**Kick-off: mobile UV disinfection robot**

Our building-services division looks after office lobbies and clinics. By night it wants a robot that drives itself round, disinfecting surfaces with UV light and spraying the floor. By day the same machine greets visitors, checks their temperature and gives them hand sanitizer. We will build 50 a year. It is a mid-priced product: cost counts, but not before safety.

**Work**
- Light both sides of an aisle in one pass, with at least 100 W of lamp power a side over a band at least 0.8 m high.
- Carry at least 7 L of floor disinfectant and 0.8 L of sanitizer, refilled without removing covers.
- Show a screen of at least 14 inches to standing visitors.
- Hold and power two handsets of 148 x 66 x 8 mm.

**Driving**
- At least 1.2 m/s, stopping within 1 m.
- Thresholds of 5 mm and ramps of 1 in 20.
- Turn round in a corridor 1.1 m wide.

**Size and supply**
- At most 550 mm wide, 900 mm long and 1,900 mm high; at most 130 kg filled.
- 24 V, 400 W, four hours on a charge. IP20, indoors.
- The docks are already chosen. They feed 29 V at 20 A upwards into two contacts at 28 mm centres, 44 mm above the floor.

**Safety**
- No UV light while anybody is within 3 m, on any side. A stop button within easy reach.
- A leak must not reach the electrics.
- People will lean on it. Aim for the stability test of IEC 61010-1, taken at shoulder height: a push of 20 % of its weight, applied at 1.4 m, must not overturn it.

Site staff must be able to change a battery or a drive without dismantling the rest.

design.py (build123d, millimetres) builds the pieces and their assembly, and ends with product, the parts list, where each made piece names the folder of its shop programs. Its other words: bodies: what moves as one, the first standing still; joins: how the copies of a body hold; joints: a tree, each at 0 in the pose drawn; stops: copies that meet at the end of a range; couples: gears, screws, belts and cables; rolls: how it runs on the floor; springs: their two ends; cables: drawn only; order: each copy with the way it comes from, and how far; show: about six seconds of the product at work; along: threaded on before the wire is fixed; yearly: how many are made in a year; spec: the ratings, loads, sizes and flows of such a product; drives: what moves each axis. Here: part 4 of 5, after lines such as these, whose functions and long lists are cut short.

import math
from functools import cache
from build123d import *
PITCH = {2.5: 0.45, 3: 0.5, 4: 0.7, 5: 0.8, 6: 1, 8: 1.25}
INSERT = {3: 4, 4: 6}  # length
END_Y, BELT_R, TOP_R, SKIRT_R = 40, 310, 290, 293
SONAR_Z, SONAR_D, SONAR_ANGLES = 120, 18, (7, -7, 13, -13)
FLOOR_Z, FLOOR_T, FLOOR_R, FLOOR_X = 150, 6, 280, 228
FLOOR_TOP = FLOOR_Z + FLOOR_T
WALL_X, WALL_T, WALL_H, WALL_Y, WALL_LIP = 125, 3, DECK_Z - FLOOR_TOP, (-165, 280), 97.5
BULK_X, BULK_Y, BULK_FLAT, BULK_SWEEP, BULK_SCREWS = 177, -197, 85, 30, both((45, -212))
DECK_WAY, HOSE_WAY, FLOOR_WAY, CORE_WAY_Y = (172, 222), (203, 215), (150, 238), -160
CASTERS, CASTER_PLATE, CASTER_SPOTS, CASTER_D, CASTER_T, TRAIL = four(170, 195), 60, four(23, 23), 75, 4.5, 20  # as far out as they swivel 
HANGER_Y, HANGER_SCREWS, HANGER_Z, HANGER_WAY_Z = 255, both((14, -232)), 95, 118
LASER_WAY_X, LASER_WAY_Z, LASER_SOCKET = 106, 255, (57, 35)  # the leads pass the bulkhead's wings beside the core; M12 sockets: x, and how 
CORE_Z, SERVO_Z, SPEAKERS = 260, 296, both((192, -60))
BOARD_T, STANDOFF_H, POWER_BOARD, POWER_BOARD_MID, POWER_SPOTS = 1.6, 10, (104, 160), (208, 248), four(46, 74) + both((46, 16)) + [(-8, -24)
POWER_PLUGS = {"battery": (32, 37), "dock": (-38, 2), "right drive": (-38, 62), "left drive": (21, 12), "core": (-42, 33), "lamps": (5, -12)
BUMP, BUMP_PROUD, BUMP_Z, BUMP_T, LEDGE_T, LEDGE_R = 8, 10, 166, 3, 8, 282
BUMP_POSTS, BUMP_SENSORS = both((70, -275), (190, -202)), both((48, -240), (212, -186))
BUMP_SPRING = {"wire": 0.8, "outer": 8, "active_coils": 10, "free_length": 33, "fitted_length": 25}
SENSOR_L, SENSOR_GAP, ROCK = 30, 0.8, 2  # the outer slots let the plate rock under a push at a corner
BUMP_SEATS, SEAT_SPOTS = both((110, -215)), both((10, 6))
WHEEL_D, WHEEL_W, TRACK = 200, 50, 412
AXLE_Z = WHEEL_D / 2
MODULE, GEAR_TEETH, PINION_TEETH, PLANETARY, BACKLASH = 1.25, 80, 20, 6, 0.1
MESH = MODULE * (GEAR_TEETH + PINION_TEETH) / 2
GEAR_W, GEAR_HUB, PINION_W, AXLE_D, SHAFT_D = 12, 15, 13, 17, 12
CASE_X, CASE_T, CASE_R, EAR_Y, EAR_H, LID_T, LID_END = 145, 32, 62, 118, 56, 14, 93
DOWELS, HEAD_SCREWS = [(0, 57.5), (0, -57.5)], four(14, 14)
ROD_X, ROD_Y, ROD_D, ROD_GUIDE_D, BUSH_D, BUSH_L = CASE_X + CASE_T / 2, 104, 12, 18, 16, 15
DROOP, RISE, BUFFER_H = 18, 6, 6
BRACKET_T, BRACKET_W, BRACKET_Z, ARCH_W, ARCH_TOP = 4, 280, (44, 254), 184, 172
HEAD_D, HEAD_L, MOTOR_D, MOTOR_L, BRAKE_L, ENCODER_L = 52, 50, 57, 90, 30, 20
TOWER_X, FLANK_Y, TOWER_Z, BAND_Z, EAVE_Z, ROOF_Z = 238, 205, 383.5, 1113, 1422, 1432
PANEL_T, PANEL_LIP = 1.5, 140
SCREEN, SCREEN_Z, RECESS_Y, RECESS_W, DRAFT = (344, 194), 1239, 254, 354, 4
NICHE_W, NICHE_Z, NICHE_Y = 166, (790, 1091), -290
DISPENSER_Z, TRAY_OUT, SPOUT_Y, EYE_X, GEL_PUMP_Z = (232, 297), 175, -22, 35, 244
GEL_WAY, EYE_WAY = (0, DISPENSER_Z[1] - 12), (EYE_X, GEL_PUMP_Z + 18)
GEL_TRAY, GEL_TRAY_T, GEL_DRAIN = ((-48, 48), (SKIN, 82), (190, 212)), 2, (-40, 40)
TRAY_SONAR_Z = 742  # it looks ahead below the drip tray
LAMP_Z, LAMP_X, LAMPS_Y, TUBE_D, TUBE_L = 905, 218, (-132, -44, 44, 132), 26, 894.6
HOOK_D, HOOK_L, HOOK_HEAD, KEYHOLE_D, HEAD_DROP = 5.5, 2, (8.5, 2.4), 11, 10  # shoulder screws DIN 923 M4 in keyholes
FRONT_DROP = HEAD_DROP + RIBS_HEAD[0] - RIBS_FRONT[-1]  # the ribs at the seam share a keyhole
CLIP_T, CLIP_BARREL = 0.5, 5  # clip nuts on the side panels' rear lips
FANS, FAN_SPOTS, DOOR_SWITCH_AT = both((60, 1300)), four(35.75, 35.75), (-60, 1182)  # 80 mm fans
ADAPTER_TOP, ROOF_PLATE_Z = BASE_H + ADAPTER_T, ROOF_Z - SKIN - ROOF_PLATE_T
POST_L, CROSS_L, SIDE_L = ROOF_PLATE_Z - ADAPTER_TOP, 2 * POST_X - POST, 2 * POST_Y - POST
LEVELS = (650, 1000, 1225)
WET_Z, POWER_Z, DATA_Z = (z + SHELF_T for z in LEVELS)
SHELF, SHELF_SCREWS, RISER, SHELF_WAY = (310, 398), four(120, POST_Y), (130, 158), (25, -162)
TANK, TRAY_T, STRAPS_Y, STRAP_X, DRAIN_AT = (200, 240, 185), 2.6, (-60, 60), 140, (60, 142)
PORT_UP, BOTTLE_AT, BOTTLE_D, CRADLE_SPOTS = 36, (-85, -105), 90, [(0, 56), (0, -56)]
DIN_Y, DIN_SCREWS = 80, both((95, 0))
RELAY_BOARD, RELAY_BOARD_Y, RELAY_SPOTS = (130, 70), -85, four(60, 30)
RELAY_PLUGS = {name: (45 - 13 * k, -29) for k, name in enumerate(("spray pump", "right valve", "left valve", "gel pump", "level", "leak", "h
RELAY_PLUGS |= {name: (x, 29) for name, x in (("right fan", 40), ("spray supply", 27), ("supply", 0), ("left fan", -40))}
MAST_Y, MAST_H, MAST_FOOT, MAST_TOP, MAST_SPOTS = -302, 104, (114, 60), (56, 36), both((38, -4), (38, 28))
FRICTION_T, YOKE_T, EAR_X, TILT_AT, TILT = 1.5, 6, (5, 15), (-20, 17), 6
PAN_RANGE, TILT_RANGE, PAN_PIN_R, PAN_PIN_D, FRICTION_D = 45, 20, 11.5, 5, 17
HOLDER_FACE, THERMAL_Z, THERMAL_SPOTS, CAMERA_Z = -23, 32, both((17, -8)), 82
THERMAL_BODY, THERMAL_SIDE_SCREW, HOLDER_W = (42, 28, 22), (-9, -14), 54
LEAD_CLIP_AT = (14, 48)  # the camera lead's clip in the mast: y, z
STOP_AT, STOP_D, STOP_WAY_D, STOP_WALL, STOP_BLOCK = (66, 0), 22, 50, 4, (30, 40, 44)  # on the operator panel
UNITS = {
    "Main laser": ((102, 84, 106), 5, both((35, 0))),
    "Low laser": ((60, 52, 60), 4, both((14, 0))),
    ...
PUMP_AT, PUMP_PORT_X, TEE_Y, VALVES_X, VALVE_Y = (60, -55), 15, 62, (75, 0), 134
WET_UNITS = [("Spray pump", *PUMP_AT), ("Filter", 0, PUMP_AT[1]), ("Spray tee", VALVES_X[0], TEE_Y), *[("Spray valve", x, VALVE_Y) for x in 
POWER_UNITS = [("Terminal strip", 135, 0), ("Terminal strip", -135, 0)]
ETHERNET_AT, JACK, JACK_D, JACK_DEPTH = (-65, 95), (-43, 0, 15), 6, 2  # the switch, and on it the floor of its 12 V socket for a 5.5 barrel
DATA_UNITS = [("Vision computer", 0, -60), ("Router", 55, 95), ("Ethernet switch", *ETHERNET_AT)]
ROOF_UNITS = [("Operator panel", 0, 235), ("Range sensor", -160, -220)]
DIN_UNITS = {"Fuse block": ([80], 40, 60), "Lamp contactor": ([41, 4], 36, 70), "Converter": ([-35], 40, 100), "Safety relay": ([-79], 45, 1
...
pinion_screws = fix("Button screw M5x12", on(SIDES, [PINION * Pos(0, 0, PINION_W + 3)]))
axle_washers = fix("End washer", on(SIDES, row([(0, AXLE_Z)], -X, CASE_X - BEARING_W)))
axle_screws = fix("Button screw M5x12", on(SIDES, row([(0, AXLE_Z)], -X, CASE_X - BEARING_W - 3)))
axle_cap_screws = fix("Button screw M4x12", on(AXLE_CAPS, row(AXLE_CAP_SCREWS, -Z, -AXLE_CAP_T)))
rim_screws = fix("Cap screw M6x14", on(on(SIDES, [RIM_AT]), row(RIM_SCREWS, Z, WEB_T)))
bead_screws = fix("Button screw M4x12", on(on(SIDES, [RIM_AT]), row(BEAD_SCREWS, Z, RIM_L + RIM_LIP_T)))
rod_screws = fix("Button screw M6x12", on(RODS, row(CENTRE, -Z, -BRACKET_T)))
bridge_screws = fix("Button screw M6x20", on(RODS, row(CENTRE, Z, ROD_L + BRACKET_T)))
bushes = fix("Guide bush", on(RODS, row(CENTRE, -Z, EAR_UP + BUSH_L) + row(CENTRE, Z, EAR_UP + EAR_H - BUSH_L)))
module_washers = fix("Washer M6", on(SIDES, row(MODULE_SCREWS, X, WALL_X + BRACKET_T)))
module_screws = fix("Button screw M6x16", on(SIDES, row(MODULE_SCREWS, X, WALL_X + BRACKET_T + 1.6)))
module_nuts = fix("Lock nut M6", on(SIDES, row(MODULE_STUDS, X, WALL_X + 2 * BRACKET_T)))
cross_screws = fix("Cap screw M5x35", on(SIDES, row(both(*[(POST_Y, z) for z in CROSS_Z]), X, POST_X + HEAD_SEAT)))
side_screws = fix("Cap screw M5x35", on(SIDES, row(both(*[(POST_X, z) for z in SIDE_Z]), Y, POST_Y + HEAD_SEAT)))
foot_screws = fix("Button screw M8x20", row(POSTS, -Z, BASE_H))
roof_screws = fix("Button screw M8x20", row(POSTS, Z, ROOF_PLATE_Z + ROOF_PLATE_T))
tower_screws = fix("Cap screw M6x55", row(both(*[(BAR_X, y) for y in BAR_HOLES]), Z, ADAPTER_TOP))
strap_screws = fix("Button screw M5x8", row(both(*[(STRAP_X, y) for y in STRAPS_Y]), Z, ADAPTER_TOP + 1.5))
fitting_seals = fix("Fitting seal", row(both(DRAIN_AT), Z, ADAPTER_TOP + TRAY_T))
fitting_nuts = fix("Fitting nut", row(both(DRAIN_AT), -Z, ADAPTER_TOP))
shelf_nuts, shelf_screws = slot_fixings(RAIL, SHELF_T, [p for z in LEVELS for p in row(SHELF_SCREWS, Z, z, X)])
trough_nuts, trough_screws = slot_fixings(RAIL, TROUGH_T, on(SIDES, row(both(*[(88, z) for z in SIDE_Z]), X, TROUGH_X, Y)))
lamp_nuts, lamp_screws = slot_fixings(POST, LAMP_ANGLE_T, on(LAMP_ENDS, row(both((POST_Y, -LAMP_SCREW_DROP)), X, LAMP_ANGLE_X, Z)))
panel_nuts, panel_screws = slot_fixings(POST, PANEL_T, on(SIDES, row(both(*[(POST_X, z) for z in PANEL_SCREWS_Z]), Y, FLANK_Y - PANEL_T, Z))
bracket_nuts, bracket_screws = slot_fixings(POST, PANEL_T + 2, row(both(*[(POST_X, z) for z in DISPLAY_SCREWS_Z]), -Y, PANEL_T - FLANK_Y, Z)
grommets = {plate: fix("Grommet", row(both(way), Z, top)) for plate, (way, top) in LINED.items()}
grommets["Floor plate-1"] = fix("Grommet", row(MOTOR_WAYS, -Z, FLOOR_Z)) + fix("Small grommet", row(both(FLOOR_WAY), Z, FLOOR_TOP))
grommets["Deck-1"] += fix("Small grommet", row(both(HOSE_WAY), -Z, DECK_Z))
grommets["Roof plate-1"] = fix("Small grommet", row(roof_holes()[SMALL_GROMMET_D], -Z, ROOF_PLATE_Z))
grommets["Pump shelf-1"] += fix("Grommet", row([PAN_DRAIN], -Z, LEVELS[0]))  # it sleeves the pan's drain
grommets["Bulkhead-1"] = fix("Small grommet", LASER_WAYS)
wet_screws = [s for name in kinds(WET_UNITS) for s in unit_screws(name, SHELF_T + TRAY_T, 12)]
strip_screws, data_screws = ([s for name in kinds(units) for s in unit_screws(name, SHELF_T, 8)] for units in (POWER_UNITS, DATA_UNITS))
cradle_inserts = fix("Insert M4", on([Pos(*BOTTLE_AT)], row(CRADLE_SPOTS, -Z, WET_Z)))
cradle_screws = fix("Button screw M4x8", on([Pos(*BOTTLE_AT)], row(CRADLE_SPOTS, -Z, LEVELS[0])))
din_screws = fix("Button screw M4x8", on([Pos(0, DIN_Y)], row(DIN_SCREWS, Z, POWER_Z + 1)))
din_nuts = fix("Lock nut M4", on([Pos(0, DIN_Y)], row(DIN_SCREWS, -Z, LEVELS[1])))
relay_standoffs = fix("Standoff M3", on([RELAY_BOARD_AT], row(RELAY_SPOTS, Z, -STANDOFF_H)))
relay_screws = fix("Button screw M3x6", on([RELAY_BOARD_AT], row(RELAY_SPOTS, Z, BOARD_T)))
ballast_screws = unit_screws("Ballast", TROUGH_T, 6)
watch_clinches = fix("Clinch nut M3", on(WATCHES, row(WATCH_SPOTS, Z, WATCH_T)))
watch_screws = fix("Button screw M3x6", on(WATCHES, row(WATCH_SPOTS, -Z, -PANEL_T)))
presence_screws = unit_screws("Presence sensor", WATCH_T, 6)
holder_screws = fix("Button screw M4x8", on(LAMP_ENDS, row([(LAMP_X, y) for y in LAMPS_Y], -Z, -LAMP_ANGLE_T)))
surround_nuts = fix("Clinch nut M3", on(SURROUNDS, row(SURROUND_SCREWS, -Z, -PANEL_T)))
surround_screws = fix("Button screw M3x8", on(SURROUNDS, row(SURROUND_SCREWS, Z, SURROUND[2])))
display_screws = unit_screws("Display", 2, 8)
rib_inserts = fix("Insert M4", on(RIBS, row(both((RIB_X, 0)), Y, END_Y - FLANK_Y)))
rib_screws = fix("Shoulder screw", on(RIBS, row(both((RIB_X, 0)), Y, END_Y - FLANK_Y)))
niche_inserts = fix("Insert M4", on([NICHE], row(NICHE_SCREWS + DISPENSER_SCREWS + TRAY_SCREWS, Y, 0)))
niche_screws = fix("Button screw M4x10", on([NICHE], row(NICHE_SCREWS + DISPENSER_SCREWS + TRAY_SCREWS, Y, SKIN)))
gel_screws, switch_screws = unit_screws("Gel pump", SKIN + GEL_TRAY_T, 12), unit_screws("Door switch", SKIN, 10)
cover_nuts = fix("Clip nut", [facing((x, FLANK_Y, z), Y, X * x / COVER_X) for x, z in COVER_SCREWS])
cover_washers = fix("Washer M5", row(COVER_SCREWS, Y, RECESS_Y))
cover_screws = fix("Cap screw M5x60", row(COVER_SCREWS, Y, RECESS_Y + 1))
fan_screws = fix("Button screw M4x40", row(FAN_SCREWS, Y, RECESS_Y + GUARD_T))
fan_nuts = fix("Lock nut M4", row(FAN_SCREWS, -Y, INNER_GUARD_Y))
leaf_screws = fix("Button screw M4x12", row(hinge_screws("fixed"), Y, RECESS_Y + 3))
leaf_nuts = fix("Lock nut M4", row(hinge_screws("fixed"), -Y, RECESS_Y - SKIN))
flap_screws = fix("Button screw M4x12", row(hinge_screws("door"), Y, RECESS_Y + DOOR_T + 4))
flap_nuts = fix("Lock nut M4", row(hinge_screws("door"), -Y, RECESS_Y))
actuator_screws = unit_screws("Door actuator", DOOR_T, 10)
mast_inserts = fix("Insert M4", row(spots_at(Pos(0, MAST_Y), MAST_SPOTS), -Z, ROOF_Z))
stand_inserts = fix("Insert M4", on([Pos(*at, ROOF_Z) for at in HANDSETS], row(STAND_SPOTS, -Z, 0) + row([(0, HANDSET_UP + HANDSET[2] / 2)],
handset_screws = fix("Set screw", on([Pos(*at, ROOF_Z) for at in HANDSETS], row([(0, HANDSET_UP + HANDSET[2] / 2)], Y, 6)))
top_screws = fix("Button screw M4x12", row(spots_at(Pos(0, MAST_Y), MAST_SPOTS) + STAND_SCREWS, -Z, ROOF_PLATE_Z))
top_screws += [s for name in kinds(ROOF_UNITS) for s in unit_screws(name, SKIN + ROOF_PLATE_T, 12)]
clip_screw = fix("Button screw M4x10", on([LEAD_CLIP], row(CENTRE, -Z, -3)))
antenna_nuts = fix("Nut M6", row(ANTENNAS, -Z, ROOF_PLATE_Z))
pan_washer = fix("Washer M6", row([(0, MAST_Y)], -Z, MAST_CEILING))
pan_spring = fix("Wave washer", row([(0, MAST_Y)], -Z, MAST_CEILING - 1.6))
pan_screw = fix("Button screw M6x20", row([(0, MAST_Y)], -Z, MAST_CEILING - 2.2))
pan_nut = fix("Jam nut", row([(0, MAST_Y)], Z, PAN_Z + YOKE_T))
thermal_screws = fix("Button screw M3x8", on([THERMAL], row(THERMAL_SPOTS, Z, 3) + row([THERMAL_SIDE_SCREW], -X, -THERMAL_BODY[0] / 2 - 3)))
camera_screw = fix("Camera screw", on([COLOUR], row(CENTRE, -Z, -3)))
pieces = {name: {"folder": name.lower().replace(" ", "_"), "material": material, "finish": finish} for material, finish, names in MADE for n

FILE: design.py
def threads(d, spots, start, end, male=False, pitch=None):
    return [{"male": male, "d": d, "pitch": pitch or PITCH[d], "from": [x, y, start], "to": [x, y, end]} for x, y in spots]


GEAR_MOTOR = "brushless servo motor 24 V 200 W 3100 rpm with planetary gearbox 6:1, spring-applied brake 0.35 N m, Hall sensors and encoder"
CASTER, HINGE, CAM_LOCK = "sprung swivel castor 75 mm, 50 kg", "cranked surface hinge 50 mm", "cam lock 19 mm with spring clip"
WEBCAM, STOP_SWITCH = "colour and depth camera, USB 5 V 3 W", "emergency stop switch 22 mm, 2 break contacts"
BOUGHT = {  # what it is, finish, grams
    "Battery": ("LiFePO4 battery pack 25.6 V 72 Ah 1840 Wh, 70 A, with BMS protection, output switch with precharge, thermistor and 70 A fuse", "dark grey plastic", 19000),
    "Core": ("navigation computer 24 V 25 W with two-channel safety controller and gyroscope", "aluminium", 1900),
    "Main laser": ("safety laser scanner 240 degrees 15 m, 24 V 6 W", "black plastic", 1200),
    "Low laser": ("laser scanner 4 m, 24 V 3 W", "black plastic", 250),
    "Charge contacts": ("docking contact block, 2 poles 30 V 30 A", "black plastic", 220),
    "Servo drive": ("brushless servo drive 24 V, 10 A rated and 25 A peak, with CAN, two-channel safe torque off and brake output", "black anodised aluminium", 300),
    "Speaker": ("boxed speaker 8 ohm 3 W", "black plastic", 70),
    "Sonar": ("ultrasonic range sensor 5 m, 12 V 0.2 W", "dark grey plastic", 15),
    "Bumper sensor": ("all-metal inductive sensor M8 x 1, range 2 mm, 24 V 0.2 W", "stainless steel", 12),
    "Caster plate": (CASTER, "zinc steel", 300), "Caster fork": (CASTER, "blackened steel", 550), "Caster wheel": (CASTER, "black plastic", 140),
    "Tyre": ("foam-filled tyre 200 x 50", "black rubber", 650),
    "Motor stator": (GEAR_MOTOR, "black paint", 950), "Motor rotor": (GEAR_MOTOR, "steel", 380),
    "Planetary case": (GEAR_MOTOR, "steel", 500), "Planetary output": (GEAR_MOTOR, "steel", 210),
    "Motor brake": (GEAR_MOTOR, "zinc steel", 350), "Motor encoder": (GEAR_MOTOR, "black plastic", 50),
    "Lip seal": ("radial shaft seal 20 x 30 x 7 NBR", "black rubber", 5),
    "Guide bush": ("sintered bronze bush 12 x 16 x 15", "bronze", 9),
    "Buffer": ("rubber buffer ring 18 x 12 x 6", "black rubber", 2),
    "Grommet": ("rubber cable grommet for a 35 mm hole", "black rubber", 2),
    "Small grommet": ("rubber cable grommet for an 18 mm hole", "black rubber", 1),
    "Tank": ("HDPE tank 8 L with elbow filler, vented cap, dip tube and level switch, filled", "white plastic", 8600),
    "Bottle": ("HDPE sanitizer bottle 1 L with vented cap and 7 mm dip tube, filled", "white plastic", 950),
    "Spray pump": ("diaphragm pump 24 V 25 W 6 bar with bypass, on rubber feet, EPDM seals", "black plastic", 700),
    "Filter": ("in-line strainer 100 mesh for 6 mm hose", "blue plastic", 80),
    "Spray tee": ("push-in manifold block, three ports for 6 mm hose, 10 bar, EPDM seals", "grey plastic", 35),
    "Spray valve": ("solenoid valve 24 V 3 W, stainless, EPDM seals", "stainless steel", 200),
    "Spray nozzle": ("stainless misting nozzle, 120 degree cone, with check valve, M10 x 1 bulkhead, for 6 mm hose", "blackened steel", 20),
    "Gel pump": ("peristaltic pump 24 V 5 W, 90 mL a minute", "blue plastic", 200),
    "Spout": ("dispenser spout with check valve", "white plastic", 5),
    "Hand sensor": ("infrared hand sensor 5 V 0.1 W", "black plastic", 3),
    "Drain fitting": ("bulkhead drain fitting M8 x 1 for 6 mm hose", "white plastic", 1),
    "Leak sensor": ("leak probe M8 x 1, 5 V", "stainless steel", 3),
    "Fitting seal": ("flat sealing washer 14 x 8 x 1.2 EPDM", "black rubber", 0.2),
    "Terminal strip": ("terminal strip 30 A with four branch fuses of 2.5 A", "grey plastic", 130),
    "DIN rail": ("DIN rail 35 x 7.5, 210 long", "zinc steel", 70),
    "Fuse block": ("fuse block with DIN rail clip, 16 A, 4 A and 4 A", "grey plastic", 120),
    "Lamp contactor": ("DC contactor with DIN rail clip, 2 poles 16 A and a mirror contact, coil 24 V 2 W", "white plastic", 250),
    "Converter": ("DC converter with DIN rail clip, 24 V to 12 V 8 A", "aluminium", 450),
    "Safety relay": ("configurable two-channel safety relay with DIN rail clip, 12 inputs, 5 safe outputs and contactor monitoring, 24 V 3 W", "yellow plastic", 300),
    "Vision computer": ("fanless vision computer 12 V 30 W", "black anodised aluminium", 1400),
    "Router": ("5G router 12 V 6 W", "dark grey paint", 350),
    "Ethernet switch": ("Ethernet switch 12 V 3 W", "blue paint", 220),
    "Display": ("display 15.6 inch 12 V 10 W, VESA 100", "#5a3fe0 plastic", 1500),
    "UV tube": ("UV-C lamp tube T8 30 W 254 nm, G13", "#e4f1ff plastic", 140),
    "Lamp holder": ("ceramic lamp holder G13 with spring clip contacts", "white plastic", 25),
    "Ballast": ("electronic lamp driver 24 V for one T8 tube", "white paint", 180),
    "Fan": ("fan 80 mm 24 V 2 W", "black plastic", 85),
    "Fan guard": ("fan guard 80 mm", "black plastic", 15),
    "Hinge leaf": (HINGE, "black paint", 30), "Hinge flap": (HINGE, "black paint", 30),
    "Lock body": (CAM_LOCK, "chrome", 25), "Lock cam": (CAM_LOCK, "chrome", 25),
    "Door switch": ("coded magnetic safety switch 24 V, two channels, sure to close within 5 mm and to open beyond 15", "red plastic", 20),
    "Door actuator": ("coded magnet in its housing, the safety interlock's matched counterpart", "red plastic", 18),
    "Operator panel": ("operator panel 12 V 2 W with screen, on, off, brake release and key switch", "dark grey plastic", 450),
    "Stop button": (STOP_SWITCH, "red plastic", 40), "Stop contacts": (STOP_SWITCH, "black plastic", 40),
    "Presence sensor": ("60 GHz radar presence sensor for moving and still people, 120 degrees, 8 m, 24 V 0.5 W", "black plastic", 20),
    "Range sensor": ("time-of-flight range sensor 5 V 1 W", "black plastic", 60),
    "Antenna": ("5G rod antenna 280 mm with bulkhead stud", "black plastic", 45),
    "Handset": ("5G handset, USB 5 V 3 W", "#23252e plastic", 170),
    "Thermal camera": ("thermal camera core with lens, USB 5 V 1 W", "dark grey paint", 60),
    "Colour camera": (WEBCAM, "black plastic", 140), "Lens plate": (WEBCAM, "aluminium", 4),
    "Ferrite": ("clip-on ferrite sleeve for 4 mm cable", "black plastic", 18),
    "Lead clip": ("stand-off clip for a 4 mm lead, with M4 thread", "black plastic", 3),
    "Camera screw": ("camera screw 1/4-20 x 9", "stainless steel", 4),
    "Shoulder screw": ("shoulder screw DIN 923 M4 x 2", "zinc steel", 2),
    "Clip nut": ("spring clip nut M5 for 1.5 mm sheet", "zinc steel", 3),
    "Post nut": ("slot nut M5 for slot 8", "zinc steel", 4),
    "Rail nut": ("slot nut M4 for slot 6", "zinc steel", 3),
}
pieces |= {name: {"bought": what, "finish": finish, "grams": grams} for name, (what, finish, grams) in BOUGHT.items()}
STANDARD = {
    "Bearing outer": "BEARING 6003", "Bearing inner": "BEARING 6003", "Dowel": "ISO2338 4x16", "Skin magnet": "MAGNET 20x5", "Small magnet": "MAGNET 12x3",
    "Stud M6": "STUD M6x20", "Standoff M3": "STANDOFF M3x10", "Washer M5": "ISO7089 M5", "Washer M6": "ISO7089 M6", "Wave washer": "DIN137 M6",
    "Clinch nut M3": "CLINCH M3", "Clinch nut M5": "CLINCH M5", "Clinch nut M6": "CLINCH M6", "Insert M3": "INSERT M3x4", "Insert M4": "INSERT M4x6",
    "Nut M3": "ISO4032 M3", "Nut M6": "ISO4032 M6", "Sensor nut": "ISO4035 M8x1", "Nozzle nut": "ISO4035 M10x1",
    "Lock nut M4": "ISO10511 M4", "Lock nut M6": "ISO7040 M6", "Jam nut": "ISO4035 M6", "Fitting nut": "ISO4035 M8x1",
    "Stop pin": "ISO2338 5x12", "Set screw": "ISO4026 M4x8", "Tilt bolt": "ISO4017 M5x30", "Tilt knob": "DIN466 M5",
    "Cap seal": "ORING 29x1.5", "Axle key": "parallel key DIN 6885 A 5 x 5 x 14", "Pinion key": "parallel key DIN 6885 A 4 x 4 x 10",
}
STANDARD |= {name: name.replace("Button screw", "ISO7380").replace("Cap screw", "ISO4762") for name in FIXED if " screw M" in name}
pieces |= {name: {"bought": what} for name, what in STANDARD.items()}
for piece_name in ("Button screw M3x8", "Button screw M4x25", "Tilt bolt", "Tilt knob", "Nozzle nut", "Axle key", "Pinion key"):
    pieces[piece_name]["finish"] = "blackened steel"
for piece_name, material in {"Tyre": "rubber", "Buffer": "rubber", "Grommet": "rubber", "Small grommet": "rubber",
                             "Lip seal": "rubber NBR", "Cap seal": "rubber NBR", "Fitting seal": "rubber EPDM", "UV tube": "glass", "Tank": "HDPE", "Bottle": "HDPE"}.items():
    pieces[piece_name]["material"] = material
THREADED = {name: threads(d, spots, 0, UNIT_THREAD) for name, (_, d, spots) in UNITS.items()} | {
    "Planetary case": threads(4, HEAD_SCREWS, 0, -10),
    "Planetary output": threads(5, CENTRE, LID_T + PINION_W + 0.7, LID_T + PINION_W + 0.7 - END_THREAD),
    "Bumper sensor": threads(8, CENTRE, 0, SENSOR_L, True, 1),
    "Spray nozzle": threads(10, CENTRE, 0, 13, True, 1),
    "Drain fitting": threads(8, CENTRE, 0, -9, True, 1),
    "Leak sensor": threads(8, CENTRE, 0, -9, True, 1),
    "Antenna": threads(6, CENTRE, 0, -16, True),
    "Stop button": threads(STOP_D, CENTRE, 0, -16, True, 1),
    "Stop contacts": threads(STOP_D, CENTRE, 0, -14, False, 1),
    "Shoulder screw": threads(4, CENTRE, 0, -INSERT[4], True),
    "Lead clip": threads(4, CENTRE, 0, UNIT_THREAD),
    "Lamp holder": threads(4, CENTRE, 0, 8),
    "Thermal camera": threads(3, THERMAL_SPOTS, 0, -8) + [
        {"male": False, "d": 3, "pitch": PITCH[3], "from": [-THERMAL_BODY[0] / 2, *THERMAL_SIDE_SCREW], "to": [8 - THERMAL_BODY[0] / 2, *THERMAL_SIDE_SCREW]}],
    "Colour camera": threads(6.35, CENTRE, 0, 8, False, 1.27),
    "Camera screw": threads(6.35, CENTRE, 0, -9, True, 1.27),
    "Clip nut": threads(5, CENTRE, -PANEL_T, -PANEL_T - CLIP_T - CLIP_BARREL),
    "Post nut": threads(5, CENTRE, -0.5, -5.4),
    "Rail nut": threads(4, CENTRE, -0.5, -5),
}
for piece_name, listed in THREADED.items():
    pieces[piece_name]["threads"] = listed


# ======== Bodies, joints, joins and order of assembly

def copies(piece, last, first=1):
    return [f"{piece}-{k}" for k in range(first, last + 1)]


def unit_copies(units):
    return [c for name in kinds(units) for c in copies(name, len(UNIT_AT[name]))]


def joined(names, to, how):
    return [[name, to, how] for name in names]


def put(names, way=Z, travel=100):
    return {"put": [names] if isinstance(names, str) else names, "from": list(way), "travel": travel}


def via(names, *moves):
    """A way in of several moves, given from the place outward."""
    return {"put": [names] if isinstance(names, str) else names, "path": [list(m) for m in moves]}


def driven(*lists):
    """Steps that put fasteners in along their own axes, list by list."""
    return [put([n for n in names if WAY_IN[n] == way], way, max(reach_in(n) for n in names)) for names in lists for way in dict.fromkeys(WAY_IN[n] for n in names)]


def reach_in(name):
    """How far a fastener travels into its place."""
    piece = name.rpartition("-")[0]
    return int(piece.rpartition("x")[2]) + 2 if " screw M" in piece else 17


def group(name, *steps):
    return {"group": name, "steps": list(steps)}


def joint(name, kind, parent, at, axis, **more):
    return {"name": name, "type": kind, "on": parent, "moves": name, "at": list(at), "axis": list(axis), **more}


bodies, joints, joins, stops, couples, springs, drives = {"frame": ["Floor plate-1"]}, [], [], [], [], [], []
wall_steps, module_steps, skin_steps, lamp_steps = [], [], [], []

for k, (hand, side, s) in enumerate(zip(("right", "left"), SIDES, SIGNS)):
    n, out = k + 1, X * s
    carrier, wheel, pinion, rotor = (f"{hand} {part}" for part in ("suspension", "wheel", "pinion", "rotor"))
    wall, skin, case, plate, axle = f"{hand.title()} wall-1", f"{hand.title()} skin-1", f"Gear case-{n}", f"Motor plate-{n}", f"Axle-{n}"
    outers, inners, rods, coils = (copies(piece, 2 * n, 2 * n - 1) for piece in ("Bearing outer", "Bearing inner", "Guide rod", "Wheel spring"))
    buffers = copies("Buffer", 4 * n, 4 * n - 3)
    studs = half(module_studs, k) + (power_standoffs if hand == "right" else [])
    motor = [f"{piece}-{n}" for piece in ("Planetary case", "Motor stator", "Motor brake", "Motor encoder")]
    bodies[carrier] = [case, plate, f"Lip seal-{n}", *outers, *motor, *half(bushes, k), *half(dowels, k), *half(lid_screws, k), *half(head_screws, k),
                       f"Axle cap-{n}", f"Cap seal-{n}", *half(axle_cap_screws, k)]
    bodies[wheel] = [axle, f"Axle key-{n}", f"Wheel gear-{n}", f"Rim-{n}", f"Rim flange-{n}", f"Tyre-{n}", *inners,
                     axle_washers[k], axle_screws[k], *half(rim_screws, k), *half(bead_screws, k)]
    bodies[pinion] = [f"Planetary output-{n}", f"Pinion-{n}", f"Pinion key-{n}", pinion_washers[k], pinion_screws[k]]
    bodies[rotor] = [f"Motor rotor-{n}"]
    # The wheel drops only into a dip; on a sill it rises to its buffer
    joints += [joint(carrier, "slide", "frame", (s * ROD_X, s * ROD_Y, AXLE_Z), Z, range=[-DROOP, RISE]),
               joint(wheel, "hinge", carrier, (s * TRACK / 2, 0, AXLE_Z), X),
               joint(pinion, "hinge", carrier, (s * CASE_X, s * MESH, AXLE_Z), X),
               joint(rotor, "hinge", carrier, (s * (CASE_X - LID_T - HEAD_L), s * MESH, AXLE_Z), X)]
    stops += [{"joint": carrier, "at": at, "between": [case, buffer]} for at, buffer in zip((-DROOP, RISE), buffers)]
    couples += [{"follows": pinion, "drive": wheel, "ratio": -GEAR_TEETH / PINION_TEETH, "between": [f"Pinion-{n}", f"Wheel gear-{n}"]},
                {"follows": rotor, "drive": pinion, "ratio": PLANETARY, "between": [f"Motor rotor-{n}", f"Planetary output-{n}"], "unit": True}]
    # 0.62 N m and 3100 rpm at the rotor, through 24:1 at 88 %; 23 A at the peak
    drives += [{"joint": wheel, "by": [f"Motor stator-{n}", f"Motor rotor-{n}"], "rated": 13, "peak": 30, "speed": 774, "brake": True}]
    springs += [{"copy": name, "from": [carrier, [s * ROD_X, s * y, AXLE_Z + EAR_H / 2]], "to": ["frame", [s * ROD_X, s * y, BRACKET_Z[1] - BRACKET_T]]}
                for name, y in zip(coils, (ROD_Y, -ROD_Y))]
    # Seals, bushes and dowels are sold oversize and drawn at their nominal size
    joins += joined([f"Lip seal-{n}", *half(bushes, k), *half(dowels, k)], case, "press")
    joins += joined(inners, axle, "press") + joined(buffers[:2], rods[0], "press") + joined(buffers[2:], rods[1], "press")
    joins += joined(wall_nuts[k] + studs, wall, "press")
    wall_steps += [group(f"{hand} wall", put(wall), *driven(wall_nuts[k]), put(studs, -out, 25), put(f"Servo drive-{n}", out), *driven(half(servo_screws, k))),
                   put(f"@{hand} wall")]
    module_steps += [
        group(f"{hand} motor", put(plate), put([outers[1], inners[1]], out), put([*motor, f"Planetary output-{n}", f"Motor rotor-{n}"], -out),
              *driven(half(head_screws, k)), put(f"Pinion key-{n}", Plane(side * PINION).x_dir, 40), put(f"Pinion-{n}", out),
              *driven([pinion_washers[k]], [pinion_screws[k]])),
        group(f"{hand} tyre", put(f"Rim-{n}"), put(f"Tyre-{n}", out), put(f"Rim flange-{n}", out), *driven(half(bead_screws, k))),
        group(f"{hand} module", put(case), *driven(half(bushes, k), half(dowels, k)), put([outers[0], inners[0]], -out), put(f"Lip seal-{n}", out), put(axle, out),
              via(f"Axle key-{n}", Y * s * 8, out * -40), put(f"Wheel gear-{n}", -out), put(f"@{hand} motor", -out),
              *[put(name, -out, 50) for name in half(lid_screws, k)], *driven([axle_washers[k]], [axle_screws[k]]),
              put(f"Cap seal-{n}", -out), put(f"Axle cap-{n}", -out), *driven(half(axle_cap_screws, k)), put(buffers[1::2]), put(rods, Z, 220), put(buffers[::2], -Z),
              via(f"Module bracket-{n}", out * -52, Z * 220), *driven(half(rod_screws, k)), put(coils, Z, 150), put(f"Spring bridge-{n}"), *driven(half(bridge_screws, k)),
              put(f"@{hand} tyre", out), *driven(half(rim_screws, k))),
        put(f"@{hand} module", out, 320), *[put(half(names, k), out, 130) for names in (module_nuts, module_washers, module_screws)]]

    # Side skin with its light disc; the -x one leaves its last upper magnet to the hatch
    magnets = half(skin_magnets[:6], k)[:3 - k] + half(skin_magnets[6:], k)
    bonded = [f"Slot cheek-{n}", f"Slot sill-{n}", *copies("Skin locator", 2 * n, 2 * n - 1)]
    joins += joined(magnets + bonded, skin, "glue") + [[f"Light disc-{n}", f"Light ring-{n}", "glue"]]
    skin_steps += [group(f"{hand} skin", put(skin), *driven(magnets), put(bonded[1:], -out), put(bonded[0], -out),
                         put(f"Light board-{n}", out), *driven(half(disc_screws, k), half(disc_nuts, k)),
                         put(f"Light ring-{n}", out), *driven(half(ring_screws, k)), put(f"Light disc-{n}", out)),
                   put(f"@{hand} skin", out)]

    # Lamp bank
    joins += joined(half(surround_nuts, k), f"Side panel-{n}", "press") + joined(cover_nuts[k::2], f"Side panel-{n}", "clamp")
    for w in (2 * k, 2 * k + 1):
        bracket, clinches = f"Sensor bracket-{w + 1}", watch_clinches[2 * w:2 * w + 2]
        joins += joined(clinches, bracket, "press")
        lamp_steps += [group(f"watch {w + 1}", put(bracket), *driven(clinches), put(f"Presence sensor-{w + 1}", Plane(UNIT_AT["Presence sensor"][w]).z_dir, 30),
                             *driven(presence_screws[2 * w:2 * w + 2]))]
    lamp_steps += [group(f"{hand} reflector", put(f"Reflector-{n}"), put(copies("Ballast", 4 * n, 4 * n - 3), -out), *driven(half(ballast_screws, k))),
                   put(f"@{hand} reflector", out), *driven(half(trough_screws, k))]
    for end in (2 * k, 2 * k + 1):
        lamp_steps += [group(f"holders {end + 1}", put(f"Lamp bracket-{end + 1}"), put(copies("Lamp holder", 4 * end + 4, 4 * end + 1), Plane(LAMP_ENDS[end]).z_dir),
                             *driven(holder_screws[4 * end:4 * end + 4])),
                       put(f"@holders {end + 1}", out)]
    lamp_steps += [*driven(half(lamp_screws, k)),
                   group(f"{hand} panel", put(f"Side panel-{n}"), *driven(half(surround_nuts, k)),
                         put(f"@watch {2 * n - 1}", Y * s), put(f"@watch {2 * n}", Y * -s), *driven(half(watch_screws, k))),
                   put(f"@{hand} panel", out, 130), put(cover_nuts[k::2], -out, 25)]

# The casters' springs are preloaded and give only on a sill; that travel has no joint
for n, (x, y) in enumerate(CASTERS, 1):
    bodies |= {f"swivel {n}": [f"Caster fork-{n}"], f"caster {n}": [f"Caster wheel-{n}"]}
    joints += [joint(f"swivel {n}", "hinge", "frame", (x, y, FLOOR_Z - 10), Z), joint(f"caster {n}", "hinge", f"swivel {n}", (x, y + TRAIL, CASTER_D / 2), X)]

bodies |= {
    "bumper": ["Bumper plate-1", "Bumper ledge-1", "Bumper skin-1", "Notch lip-1", "Spring seat-3", "Spring seat-4", *half(seat_screws, 1), *ledge_inserts, *ledge_screws],
    "camera pan": ["Pan yoke-1", "Stop pin-1", *pan_screw, *pan_nut],
    # The ferrite hangs on the camera lead, and is taken to move with the camera
    "camera tilt": ["Camera holder-1", "Thermal camera-1", "Colour camera-1", "Lens plate-1", "Tilt bolt-1", "Tilt knob-1", "Ferrite-1", *thermal_screws, *camera_screw],
    "door": ["Rear door-1", "Hinge flap-1", "Hinge flap-2", "Lock body-1", *flap_screws, *flap_nuts, "Door actuator-1", *actuator_screws],
    "lock": ["Lock cam-1"],
}
joints += [
    joint("bumper", "slide", "frame", (*BUMP_POSTS[0], BUMP_Z), Y, range=[0, BUMP]),  # it also rocks about a degree
    # Pan and tilt are set by hand
    joint("camera pan", "hinge", "frame", YOKE.position, Z, range=[-PAN_RANGE, PAN_RANGE], holds_by=["Friction washer-1", "Pan yoke-1"]),
    joint("camera tilt", "hinge", "camera pan", CAMERA.position, X, range=[-TILT_RANGE - TILT, TILT_RANGE - TILT], holds_by=["Pan yoke-1", "Camera holder-1"]),
    # The door has no stop when open: it can swing on until it meets the cover
    joint("door", "hinge", "frame", HINGES[0].position, -Z, range=[0, 100], after={"lock": 90}, holds_by="hand"),
    joint("lock", "hinge", "door", LOCK.position, Y, range=[0, 90], holds_by=["Lock body-1", "Lock cam-1"]),
]
stops += [{"joint": "bumper", "at": at, "between": ["Bumper plate-1", "Slide post-1"]} for at in (0, BUMP)]
stops += [{"joint": "camera pan", "at": s * PAN_RANGE, "between": ["Stop pin-1", "Mast-1"]} for s in SIGNS]
stops += [{"joint": "camera tilt", "at": s * TILT_RANGE - TILT, "between": ["Camera holder-1", "Pan yoke-1"]} for s in SIGNS]
stops += [{"joint": "door", "at": 0, "between": ["Rear door-1", "Rear cover-1"]}]
springs += [{"copy": f"Bumper spring-{n}", "from": ["frame", [x, y, FLOOR_TOP + SLIDE_H / 2]], "to": ["bumper", [x, y - BUMP_SPRING["fitted_length"], FLOOR_TOP + SLIDE_H / 2]]}
            for n, (x, y) in enumerate(BUMP_SEATS, 1)]

joins += joined(bulkhead_nuts, "Bulkhead-1", "press") + joined(deck_nuts, "Deck-1", "press") + joined(deck_magnets, "Deck-1", "glue")
joins += [[magnet, f"Steel angle-{n}", "magnet"] for n, magnet in enumerate(skin_magnets, 1)] + [[skin_magnets[5], "Service hatch-1", "glue"]]
joins += [[a, b, "magnet"] for a, b in zip(cleat_magnets, deck_magnets)]
joins += joined(ledge_inserts, "Bumper ledge-1", "press") + joined(["Bumper ledge-1", "Notch lip-1"], "Bumper skin-1", "glue")
joins += joined(["Slot roof-1", *copies("Magnet cleat", 2)], "Front skin-1", "glue") + joined(copies("Magnet cleat", 4, 3), "Battery skin-1", "glue")
joins += [[name, f"Magnet cleat-{n // 2 + 1}", "glue"] for n, name in enumerate(cleat_magnets)]
joins += joined(["Skirt rib-1", *copies("Sonar", 4)], "Rear skirt-1", "glue") + joined(skirt_inserts, "Skirt rib-1", "press")
joins += joined(relay_standoffs, "Power shelf-1", "press")
joins += joined(cradle_inserts, "Bottle cradle-1", "press") + [["Bottle-1", "Bottle cradle-1", "rests"]]
din_copies = [c for name, (places, _, _) in DIN_UNITS.items() for c in copies(name, len(places))]
# The spring clips of the rail units, the lock and the lamp holders belong to those units and aren't drawn
joins += joined(din_copies, "DIN rail-1", "clamp") + [["Lock body-1", "Rear door-1", "clamp"]]
joins += joined(copies("Cover rib", 3) + ["Niche frame-1", "Stop seat-1", "Sonar-5"], "Front cover-1", "glue")
joins += joined(copies("Cover rib", 5, 4), "Head cover-1", "glue") + joined(copies("Cover spacer", 6), "Rear cover-1", "glue")
joins += [[name, f"Cover rib-{n // 2 + 1}", "press"] for n, name in enumerate(rib_inserts)]
joins += joined(niche_inserts[:4], "Niche frame-1", "press") + joined(niche_inserts[4:6], "Dispenser head-1", "press") + joined(niche_inserts[6:], "Drip tray-1", "press")
joins += joined(["Spout-1", "Hand sensor-1"], "Dispenser head-1", "glue") + joined(mast_inserts, "Mast-1", "press")
joins += [[name, plate, "press"] for plate, names in grommets.items() for name in names]  # their second lip is left off
joins += [["Battery pad-1", "Battery door-1", "glue"], ["Stop pin-1", "Pan yoke-1", "press"]]
for k in (0, 1):
    joins += [[f"UV tube-{4 * k + n}", f"Lamp holder-{8 * k + end}", "clamp"] for n in range(1, 5) for end in (n, 9 - n)]
    joins += joined(half(stand_inserts, k), f"Handset stand-{k + 1}", "press")


def shelf_in(name, screws):
    """A loaded shelf slides in from the rear."""
    return [via(name, Z * 8, Y * 450), via(screws[:2], Z * 10, Y * 60), via(screws[2:], Z * 10, Y * -60)]


order = [
    # Chassis
    put("Floor plate-1"), *driven(grommets["Floor plate-1"]), put(copies("Steel angle", 10, 7), -Z), put(copies("Steel angle", 12, 11)), *driven(floor_angle_screws),
    *wall_steps,
    group("bulkhead", put("Bulkhead-1"), *driven(bulkhead_nuts, grommets["Bulkhead-1"]), put("Core-1", Y), *driven(core_screws)),
    put("@bulkhead", Z, 200), *driven(floor_screws), put("Power board-1", X), *driven(power_screws),
    group("main laser", put("Laser plate-1"), put("Main laser-1", -Y), *driven(laser_screws)), put("@main laser", -Y), *driven(laser_plate_screws),
    put(copies("Bumper sensor", 4), -Z), *driven(sensor_nuts), put(copies("Slide post", 4) + copies("Spring seat", 2)), *driven(half(seat_screws, 0)),
    group("bumper", put("Bumper skin-1"), put(["Bumper ledge-1", "Notch lip-1"], Y, 200), *driven(ledge_inserts), put("Bumper plate-1", Y, 250), *driven(ledge_screws),
          put(copies("Spring seat", 4, 3), -Z, 140), *driven(half(seat_screws, 1))),
    put(copies("Bumper spring", 2), -Y), via("@bumper", Z * 5, Y * -200),
    put(copies("Slide cap", 4)), *driven(slide_screws),
    group("low laser", put("Hanger-1"), put("Low laser-1", -Y), *driven(half(hung_screws, 0))), put("@low laser", -Z, 120),
    group("contacts", put("Hanger-2"), put("Charge contacts-1", Y), *driven(half(hung_screws, 1))), put("@contacts", -Z, 120), *driven(hanger_screws),
    *[put([f"Caster {part}-{n}" for part in ("plate", "fork", "wheel")], -Z, 120) for n in range(1, 5)], *driven(caster_screws),
    group("rear skirt", put("Rear skirt-1"), put("Skirt rib-1", -Y, 200), *driven(skirt_inserts),
          *[put(f"Sonar-{n}", (Y).rotate(Axis.Z, a), 40) for n, a in enumerate(SONAR_ANGLES, 1)]),
    put("@rear skirt", Y, 160), *driven(skirt_screws), put(copies("Nozzle stay", 2), Z, 120), *driven(stay_screws),
    *[put(f"Nozzle holder-{n}", -Plane(at).y_dir, 40) for n, at in enumerate(NOZZLES, 1)], *driven(nozzle_screws), put(copies("Spray nozzle", 2), -Z, 30), *driven(nozzle_nuts),
    group("deck", put("Deck-1"), *driven(deck_nuts, deck_magnets, grommets["Deck-1"]), put(copies("Steel angle", 6)), put(copies("Speaker", 2), -Z),
          *driven(deck_angle_screws + speaker_screws)),
    put("@deck"), *driven(deck_screws),
    put("Battery-1", Y, 480), group("battery door", put("Battery door-1"), put("Battery pad-1", -Y)), put("@battery door", Y), *driven(battery_screws),
    # Base skins
    group("front skin", put("Front skin-1"), put(["Slot roof-1", *copies("Magnet cleat", 2)], Y, 200), *driven(half(cleat_magnets, 0))), put("@front skin", -Y, 260),
    group("battery skin", put("Battery skin-1"), put(copies("Magnet cleat", 4, 3), -Y, 200), *driven(half(cleat_magnets, 1))), put("@battery skin", Y, 160),
    *module_steps, *skin_steps, group("hatch", put("Service hatch-1"), *driven(skin_magnets[5:6])), put("@hatch", -X),
    # Tower frame
    *[group(f"cross rail {n}", put(f"Cross rail-{n}"), put(shelf_nuts[2 * n - 2:2 * n], X, CROSS_L)) for n in range(1, 7)],
    group("tower frame", put(copies("Side rail", 6)), put(trough_nuts, Y, SIDE_L), put(copies("Post", 2), Y), put(copies("Post", 4, 3), -Y),
          put(lamp_nuts + panel_nuts + bracket_nuts, Z, POST_L), *driven(side_screws),
          *[put(f"@cross rail {n}", Y if n % 2 else -Y) for n in range(1, 7)], *driven(cross_screws), put("Adapter plate-1", -Z), *driven(foot_screws, grommets["Adapter plate-1"])),
    put(copies("Load bar", 2)), put("@tower frame"), *driven(tower_screws),
    # Wet parts and shelves
    group("leak tray", put("Leak tray-1"), *driven(fitting_seals), put(["Drain fitting-1", "Leak sensor-1"]), *driven(fitting_nuts), put("Tank-1")),
    via("@leak tray", Z * 14, Y * 450),
    put(copies("Tank strap", 2), Z, 1100), *driven(strap_screws),
    group("cradle", put("Bottle cradle-1"), *driven(cradle_inserts)),
    group("pump shelf", put("Pump shelf-1"), put("Pump pan-1"), *driven(grommets["Pump shelf-1"]), put(unit_copies(WET_UNITS)), put("@cradle"), *driven(wet_screws + cradle_screws), put("Bottle-1")),
    *shelf_in("@pump shelf", shelf_screws[:4]),
    group("power shelf", put("Power shelf-1"), *driven(grommets["Power shelf-1"]), put(relay_standoffs, -Z), put("DIN rail-1"), *driven(din_screws, din_nuts),
          put(din_copies, X, 250), put(unit_copies(POWER_UNITS) + ["Relay board-1"]), *driven(strip_screws, relay_screws)),
    *shelf_in("@power shelf", shelf_screws[4:8]),
    group("computer shelf", put("Computer shelf-1"), *driven(grommets["Computer shelf-1"]), put(unit_copies(DATA_UNITS)), *driven(data_screws)),
    *shelf_in("@computer shelf", shelf_screws[8:]),
    # Lamp banks, display and covers
    *lamp_steps, *driven(panel_screws),
    put("Display bracket-1", -Y), *driven(bracket_screws), put("Display-1", -Y), *driven(display_screws),
    group("dispenser head", put("Dispenser head-1"), *driven(niche_inserts[4:6]), put(["Spout-1", "Hand sensor-1"], -Z)),
    group("drip tray", put("Drip tray-1"), *driven(niche_inserts[6:])),
    group("front cover", put("Front cover-1"), put(copies("Cover rib", 3) + ["Niche frame-1"], Y, 150), *driven(rib_inserts[:6] + niche_inserts[:4], rib_screws[:6]),
          put("Niche back-1", Y), put("Gel tray-1", Y), put("Gel pump-1", Y), *driven(gel_screws), put("@dispenser head", -Y), put("@drip tray", -Y), *driven(niche_screws),
          put("Sonar-5", -Y, 40), put("Stop seat-1", Plane(FRONT_STOP).z_dir), put("Stop button-2", Plane(FRONT_STOP).z_dir), put("Stop contacts-2", -Plane(FRONT_STOP).z_dir, 60)),
    via("@front cover", Z * FRONT_DROP, Y * -160),
    group("head cover", put("Head cover-1"), put(copies("Cover rib", 5, 4), Y, 150), *driven(rib_inserts[6:], rib_screws[6:])),
    via("@head cover", Z * HEAD_DROP, Y * -160),
    group("rear cover", put("Rear cover-1"), put(copies("Cover spacer", 6), -Y),
          put(copies("Fan", 2) + ["Door switch-1"], -Y), put(copies("Fan guard", 2), Y), put(copies("Fan guard", 4, 3), -Y),
          *driven(fan_screws + switch_screws, fan_nuts),
          put("Rear door-1", Y), put("Door actuator-1", -Y), *driven(actuator_screws), put("Lock body-1", Y), put("Lock cam-1", -Y),
          *[put([f"Hinge leaf-{n}", f"Hinge flap-{n}"], Y) for n in (1, 2)], *driven(leaf_screws + flap_screws, leaf_nuts + flap_nuts)),
    put("@rear cover", Y, 160), *driven(cover_washers, cover_screws),
    # Roof
    group("camera", put("Camera holder-1"), put("Thermal camera-1", -Plane(THERMAL).z_dir), put(["Colour camera-1", "Lens plate-1"], Plane(COLOUR).z_dir),
          *driven(thermal_screws, camera_screw)),
    group("mast", put("Mast-1"), *driven(mast_inserts), put("Friction washer-1"), put("Pan yoke-1"), put("Stop pin-1", Z, 30),
          put(pan_washer, -Z, 110), put(pan_spring, -Z, 110), put(pan_screw, -Z, 120), *driven(pan_nut), via("Lead clip-1", Y * 8, Z * -70), *driven(clip_screw),
          put("@camera"), put("Tilt bolt-1", -X), put("Tilt knob-1", X)),
    *[group(f"handset {k + 1}", put(f"Handset stand-{k + 1}"), *driven(half(stand_inserts, k)), put(f"Handset-{k + 1}", X, 120), *driven([handset_screws[k]])) for k in (0, 1)],
    group("operator panel", put("Operator panel-1"), put("Stop button-1"), put("Stop contacts-1", -Z)),
    group("roof", put("Roof plate-1"), put("Roof-1"), *driven(grommets["Roof plate-1"]),
          put("@mast"), put("@handset 1"), put("@handset 2"), put("@operator panel"),
          put(unit_copies(ROOF_UNITS)[1:] + copies("Antenna", 2)), *driven(top_screws, antenna_nuts)),
    put("@roof"), *driven(roof_screws), put("Ferrite-1", -X),
    # The tubes go in last, with a quarter turn
    *[put(f"UV tube-{4 * k + n}", X * s, 60) | {"turn": {"at": [s * LAMP_X, s * y, LAMP_Z], "axis": [0, 0, 1], "angle": 90}}
      for k, s in enumerate(SIGNS) for n, y in enumerate(LAMPS_Y, 1)],
    put("Lamp surround-1", X), put("Lamp surround-2", -X), *driven(surround_screws),
]



# Each lead holds all its cores; its plugs, and the ties that hold it to the posts, are left out
POWER, SIGNAL, DATA, HOSE = "red plastic", "black rubber", "blue plastic", "black plastic"


def lead(d, finish, *corners, start="frame", end="frame", carried=1):
    """A cable from corner to corner, bent to three diameters' radius or more; its first points are carried by the start."""
    corners = [Vector(c) for c in corners]
    ways = [(b - a).normalized() for a, b in zip(corners, corners[1:])]
    points = [(corners[0], ways[0])]
    for corner, before, after in zip(corners[1:], ways, ways[1:]):
        back = 3.1 * d * math.tan(math.radians(before.get_angle(after)) / 2)
        points += [(corner - before * back, before), (corner + after * back, after)]
    points.append((corners[-1], ways[-1]))
    return {"d": d, "finish": finish, "through": [[start if k < carried else end, [round(v, 1) for v in p], [round(v, 3) for v in w]] for k, (p, w) in enumerate(points)]}


def steps(start, *moves):
    """Corners from a start; each move names the coordinates that change."""
    corners = [dict(zip("xyz", start))]
    for move in moves:
        corners.append(corners[-1] | move)
    return [tuple(c.values()) for c in corners]


def plug_in(plug, **more):
    """The moves that bring a lead over a socket and down into it."""
    return {"x": plug[0], "y": plug[1], **more}, {"z": plug[2]}


def laser_run(side, way):
    """Corners from a socket of the main laser, square through the bulkhead's wing, to the core's side."""
    socket = Vector(side * LASER_SOCKET[0], BULK_Y - WALL_T - LASER_SOCKET[1], LASER_WAY_Z)
    before, behind = (way.origin + way.z_dir * run for run in ((socket.Y - way.origin.Y) / way.z_dir.Y, -20))
    return socket, before, *steps(behind, to(x=side * CORE_X))


to = dict
CORE_X, CORE_TOP, CORE_LOW = 80, CORE_Z + 65, CORE_Z - 65
BOARD_X, TURN_X = POWER_BOARD_AT.position.X + BOARD_T, 190  # a mated upright plug stands 28 off the board, and its lead bends beyond that
POWER_AT = {name: (BOARD_X, POWER_BOARD_MID[0] + u, POWER_BOARD_MID[1] + v) for name, (u, v) in POWER_PLUGS.items()}
RELAY_Z = LEVELS[1] + STANDOFF_H + BOARD_T
RELAY_AT = {name: (x, RELAY_BOARD_Y + y, RELAY_Z) for name, (x, y) in RELAY_PLUGS.items()}
DIN_FRONT, DIN_REAR, PORT_Z, TANK_TOP = DIN_Y - 40, DIN_Y + 40, DATA_Z + 23, ADAPTER_TOP + TRAY_T + TANK[2] + 8
PIPE_Z, OVER_PAN, PUMP_PORT_Y = WET_Z + TRAY_T + PORT_UP, 735, PUMP_AT[1] + 68
JACK_AT = Vector(*ETHERNET_AT, DATA_Z) + JACK
GEL_Z, GEL_Y, SPOUT_AT = NICHE_Z[0] + GEL_PUMP_Z, NICHE_Y + 25, NICHE_Y + SPOUT_Y

# Copper by outside diameter: 7 single, 8 mm2; 9, 2 x 4 mm2, or 3 x 2.5 with a brake pair; 8, 2 x 2.5; 7, 2 x 1.5; 6, 2 x 1; 4 and 5, 2 x 0.5
cables = [
    # Battery: two single cores to the power board's edge plug, data to the core; dock to the power board
    *[lead(7, colour, *steps((25, 288, POWER_AT["battery"][2] + up), to(y=312), to(x=BOARD_X + 5, y=304), to(y=POWER_AT["battery"][1]))) for colour, up in ((POWER, -5.5), (SIGNAL, 5.5))],
    lead(5, DATA, *steps((-25, 288, 285), to(y=315), to(z=360), to(x=0, y=270), to(y=CORE_WAY_Y), to(z=CORE_TOP))),
    lead(9, POWER, *steps(POWER_AT["dock"], to(x=TURN_X + 6), to(x=FLOOR_WAY[0], y=FLOOR_WAY[1], z=180), to(z=HANGER_WAY_Z), to(x=0, y=205), to(y=HANGER_Y))),
    # Power board to the core and to both servo drives
    lead(6, POWER, *steps(POWER_AT["core"], to(x=176), to(y=-136), to(x=CORE_X))),
    lead(9, POWER, *steps(POWER_AT["right drive"], to(x=TURN_X), to(y=125), to(x=146, y=85), to(y=61))),
    lead(9, POWER, *steps(POWER_AT["left drive"], to(x=TURN_X + 4), to(x=179, y=227, z=330), to(z=373), to(x=-168), to(z=312), to(x=-146, y=100), to(y=61))),
    # Main laser to the core: supply and both stop outputs on +x, Ethernet on -x
    *[lead(6, colour, *laser_run(s, Plane(way))) for s, way, colour in zip(SIGNS, LASER_WAYS, (SIGNAL, DATA))],
    # Low laser to the core, through its hanger and the floor plate: supply and data in one lead
    lead(5, SIGNAL, *steps((0, -HANGER_Y, HANGER_WAY_Z), to(y=CORE_WAY_Y), to(z=CORE_LOW))),
    # Sonar below the drip tray to the core, down before the tower's frame
    lead(4, SIGNAL, *steps((0, -END_Y - TOP_R + 24, TRAY_SONAR_Z), to(y=-225), to(z=360), to(x=20, y=CORE_WAY_Y), to(z=CORE_TOP))),
    # Up the rear posts: power on +x; stop circuit, field-clear signal, Ethernet and operator panel on -x
    lead(8, POWER, *steps(POWER_AT["lamps"], to(x=TURN_X + 2), to(x=173, z=320), to(z=354), to(x=130, y=159, z=372), to(z=1040), to(x=80), to(y=DIN_REAR))),
    lead(6, POWER, *steps(POWER_AT["tower"], to(x=176), to(x=163, y=223, z=320), to(z=354), to(x=120, y=163, z=366), to(z=1022), to(x=80), to(y=DIN_REAR))),
    lead(6, SIGNAL, *steps((-12, CORE_WAY_Y + 8, CORE_TOP), to(z=360), to(x=-120), to(y=153), to(z=1030), to(x=-79), to(y=DIN_REAR))),
    lead(4, SIGNAL, *steps((-12, CORE_WAY_Y - 8, CORE_TOP), to(z=370), to(x=-129), to(y=157), to(z=1044), to(x=-92), to(y=DIN_REAR))),
    lead(5, DATA, *steps((-35, CORE_WAY_Y - 8, CORE_TOP), to(z=360), to(x=-139), to(y=158), to(z=1244), to(x=-97), to(y=123))),
    lead(6, SIGNAL, *steps((-24, CORE_WAY_Y, CORE_TOP), to(z=360), to(x=-130), to(y=168), to(z=1370), to(x=0, y=235), to(z=ROOF_Z))),
    # Stop buttons and door switch to the safety relay, and that to each contactor's coil and mirror contact
    lead(4, SIGNAL, (STOP_CONTACTS[1] * Pos(-10, 0, -STOP_BLOCK[2])).position, *steps((STOP_CONTACTS[1] * Pos(-10, 0, -STOP_BLOCK[2] - 20)).position,
                           to(z=1110), to(y=10), to(x=-90), to(z=1082), to(y=DIN_FRONT))),
    lead(4, SIGNAL, *steps((56, 222, ROOF_Z + 22 - STOP_WALL - STOP_BLOCK[2]), to(z=1388), to(x=-121, y=165), to(z=1064), to(x=-79), to(y=DIN_REAR))),
    lead(4, SIGNAL, *steps((DOOR_SWITCH_AT[0], RECESS_Y - 17, DOOR_SWITCH_AT[1]), to(y=170), to(z=1096), to(y=DIN_REAR))),
    *[lead(4, SIGNAL, *steps((start, DIN_FRONT, 1056), to(y=y), to(x=x), to(y=DIN_FRONT))) for start, y, x in zip((-85, -70), (16, 24), DIN_UNITS["Lamp contactor"][0])],
    # Fuse block to the first contactor, and that to the second; fuse block to converter and relay board, and through the safety relay to the spray's supply
    lead(7, POWER, *steps((80, DIN_FRONT, 1040), to(y=16), to(x=34), to(y=DIN_FRONT))),
    lead(7, POWER, *steps((48, DIN_REAR, 1040), to(y=144), to(x=2), to(y=DIN_REAR))),
    lead(4, POWER, *steps((68, DIN_FRONT, 1018), to(y=26), to(x=-35), to(y=DIN_FRONT))),
    lead(4, POWER, *steps((94, DIN_FRONT, 1034), to(y=-30), to(x=20, z=1048), *plug_in(RELAY_AT["supply"]))),
    lead(4, POWER, *steps((94, DIN_FRONT, 1018), to(y=18), to(x=-70), to(y=DIN_FRONT))),
    lead(4, POWER, *steps((-79, DIN_FRONT, 1070), to(y=-20), *plug_in(RELAY_AT["spray supply"]))),
    # Vision computer: supply, 12 V to router and switch, Ethernet to the switch and on to the router, display, relay board, range sensor
    lead(6, POWER, *steps((-35, DIN_REAR, 1060), to(y=166), to(x=134), to(z=PORT_Z), to(y=-40), to(x=85))),
    lead(4, POWER, (40, 0, 1242), (40, 55, 1242)),
    lead(4, POWER, *steps(JACK_AT, to(x=-150), to(y=-20), to(x=-85))),
    lead(5, DATA, (-49, 0, 1242), (-49, 67, 1242)),
    lead(5, DATA, *steps((-33, 67, 1242), to(y=12), to(x=20), to(y=55))),
    lead(6, SIGNAL, (0, -120, PORT_Z), (0, DISPLAY_Y, PORT_Z)),
    lead(4, DATA, *steps((-85, -60, PORT_Z), to(x=-110), to(y=SHELF_WAY[1]), to(x=-22), to(z=1060), *plug_in(RELAY_AT["computer"]))),
    lead(3, SIGNAL, *steps((-160, -220, ROOF_Z), to(z=1416), to(x=-70), to(y=-140, z=1380), to(z=PORT_Z), to(y=-120))),
    # Cameras: a link in the holder, a loop down into the mast, and on to the computer
    lead(3, SIGNAL, *[(CAMERA * Pos(c)).position for c in steps((0, HOLDER_FACE, CAMERA_Z - 22), to(y=-8), to(z=THERMAL_Z + 14))], start="camera tilt", end="camera tilt"),
    lead(4, SIGNAL, CAMERA_PLUG, *CAMERA_LOOP, *steps((0, MAST_Y + LEAD_CLIP_AT[0], 1510),
                           to(z=1380), to(x=-30, y=-150), to(z=PORT_Z), to(y=-120)), start="camera tilt", carried=4),
    # Relay board to the spray pump, both valves and the gel pump; hand, level and leak sensors to it
    *[lead(4, POWER, *steps(RELAY_AT[name], to(z=1045), to(y=SHELF_WAY[1]), to(z=770), to(x=x, y=y), to(z=WET_Z + TRAY_T + top)))
      for name, x, y, top in (("spray pump", PUMP_AT[0], -85, 62), ("right valve", VALVES_X[0], VALVE_Y, 80), ("left valve", VALVES_X[1], VALVE_Y, 80))],
    lead(4, POWER, *steps(RELAY_AT["gel pump"], to(z=GEL_Z), to(y=-215))),
    lead(3, SIGNAL, *steps((EYE_X, SPOUT_AT, GEL_Z), to(z=NICHE_Z[0] + EYE_WAY[1]), to(y=-200), *plug_in(RELAY_AT["hand"], z=1075))),
    lead(3, SIGNAL, *steps((0, -95, TANK_TOP), to(z=605), to(x=-17, y=-160), to(z=1046), *plug_in(RELAY_AT["level"]))),
    lead(3, SIGNAL, *steps((*DRAIN_AT, FITTING_Z + 1.5), to(z=615), to(x=-6, y=-160), to(z=1054), *plug_in(RELAY_AT["leak"]))),
    # Spray hoses: tank to filter, filter to the pump's inlet, its outlet to the tee, tee to both valves
    lead(6, HOSE, *steps((60, -95, TANK_TOP), to(z=615), to(y=-164), to(z=OVER_PAN), to(x=0, y=-110), to(z=PIPE_Z), to(y=PUMP_AT[1] - 28))),
    lead(6, HOSE, *steps((0, PUMP_AT[1] + 28, PIPE_Z), to(y=PUMP_PORT_Y + 22), to(x=PUMP_AT[0] - PUMP_PORT_X), to(y=PUMP_PORT_Y))),
    lead(6, HOSE, *steps((VALVES_X[0], PUMP_PORT_Y, PIPE_Z), to(y=TEE_Y - 20))),
    lead(6, HOSE, *steps((VALVES_X[0], TEE_Y + 20, PIPE_Z), to(y=VALVE_Y - 26))),
    lead(6, HOSE, *steps((VALVES_X[0] - 23, TEE_Y, PIPE_Z), to(x=VALVES_X[1]), to(y=VALVE_Y - 26))),
    # Gel: 7 mm of bore from the bottle to the pump and 4 on to the spout, for a dose of 1.5 mL in a second; the tray's drain
    lead(10, HOSE, *steps((*BOTTLE_AT, WET_Z + 219), to(z=910), to(y=GEL_Y), to(z=GEL_Z), to(x=-28))),
    lead(6, HOSE, *steps((28, GEL_Y, GEL_Z), to(x=48), to(z=NICHE_Z[0] + GEL_WAY[1]), to(x=0), to(y=SPOUT_AT), to(z=GEL_Z))),
    # The gel pump's tray drains into the bottle's
    lead(10, HOSE, *steps((GEL_DRAIN[0], NICHE_Y + GEL_DRAIN[1], NICHE_Z[0] + GEL_TRAY[2][0] - 12), to(z=800), to(x=-60, y=-166, z=745), to(z=690))),
    lead(6, HOSE, *steps((-DRAIN_AT[0], DRAIN_AT[1], FITTING_Z - DRAIN_L), to(z=356), to(x=-178, y=215), to(z=290), to(x=-FLOOR_WAY[0], y=FLOOR_WAY[1], z=220), to(z=130), to(x=-100, z=90))),
]
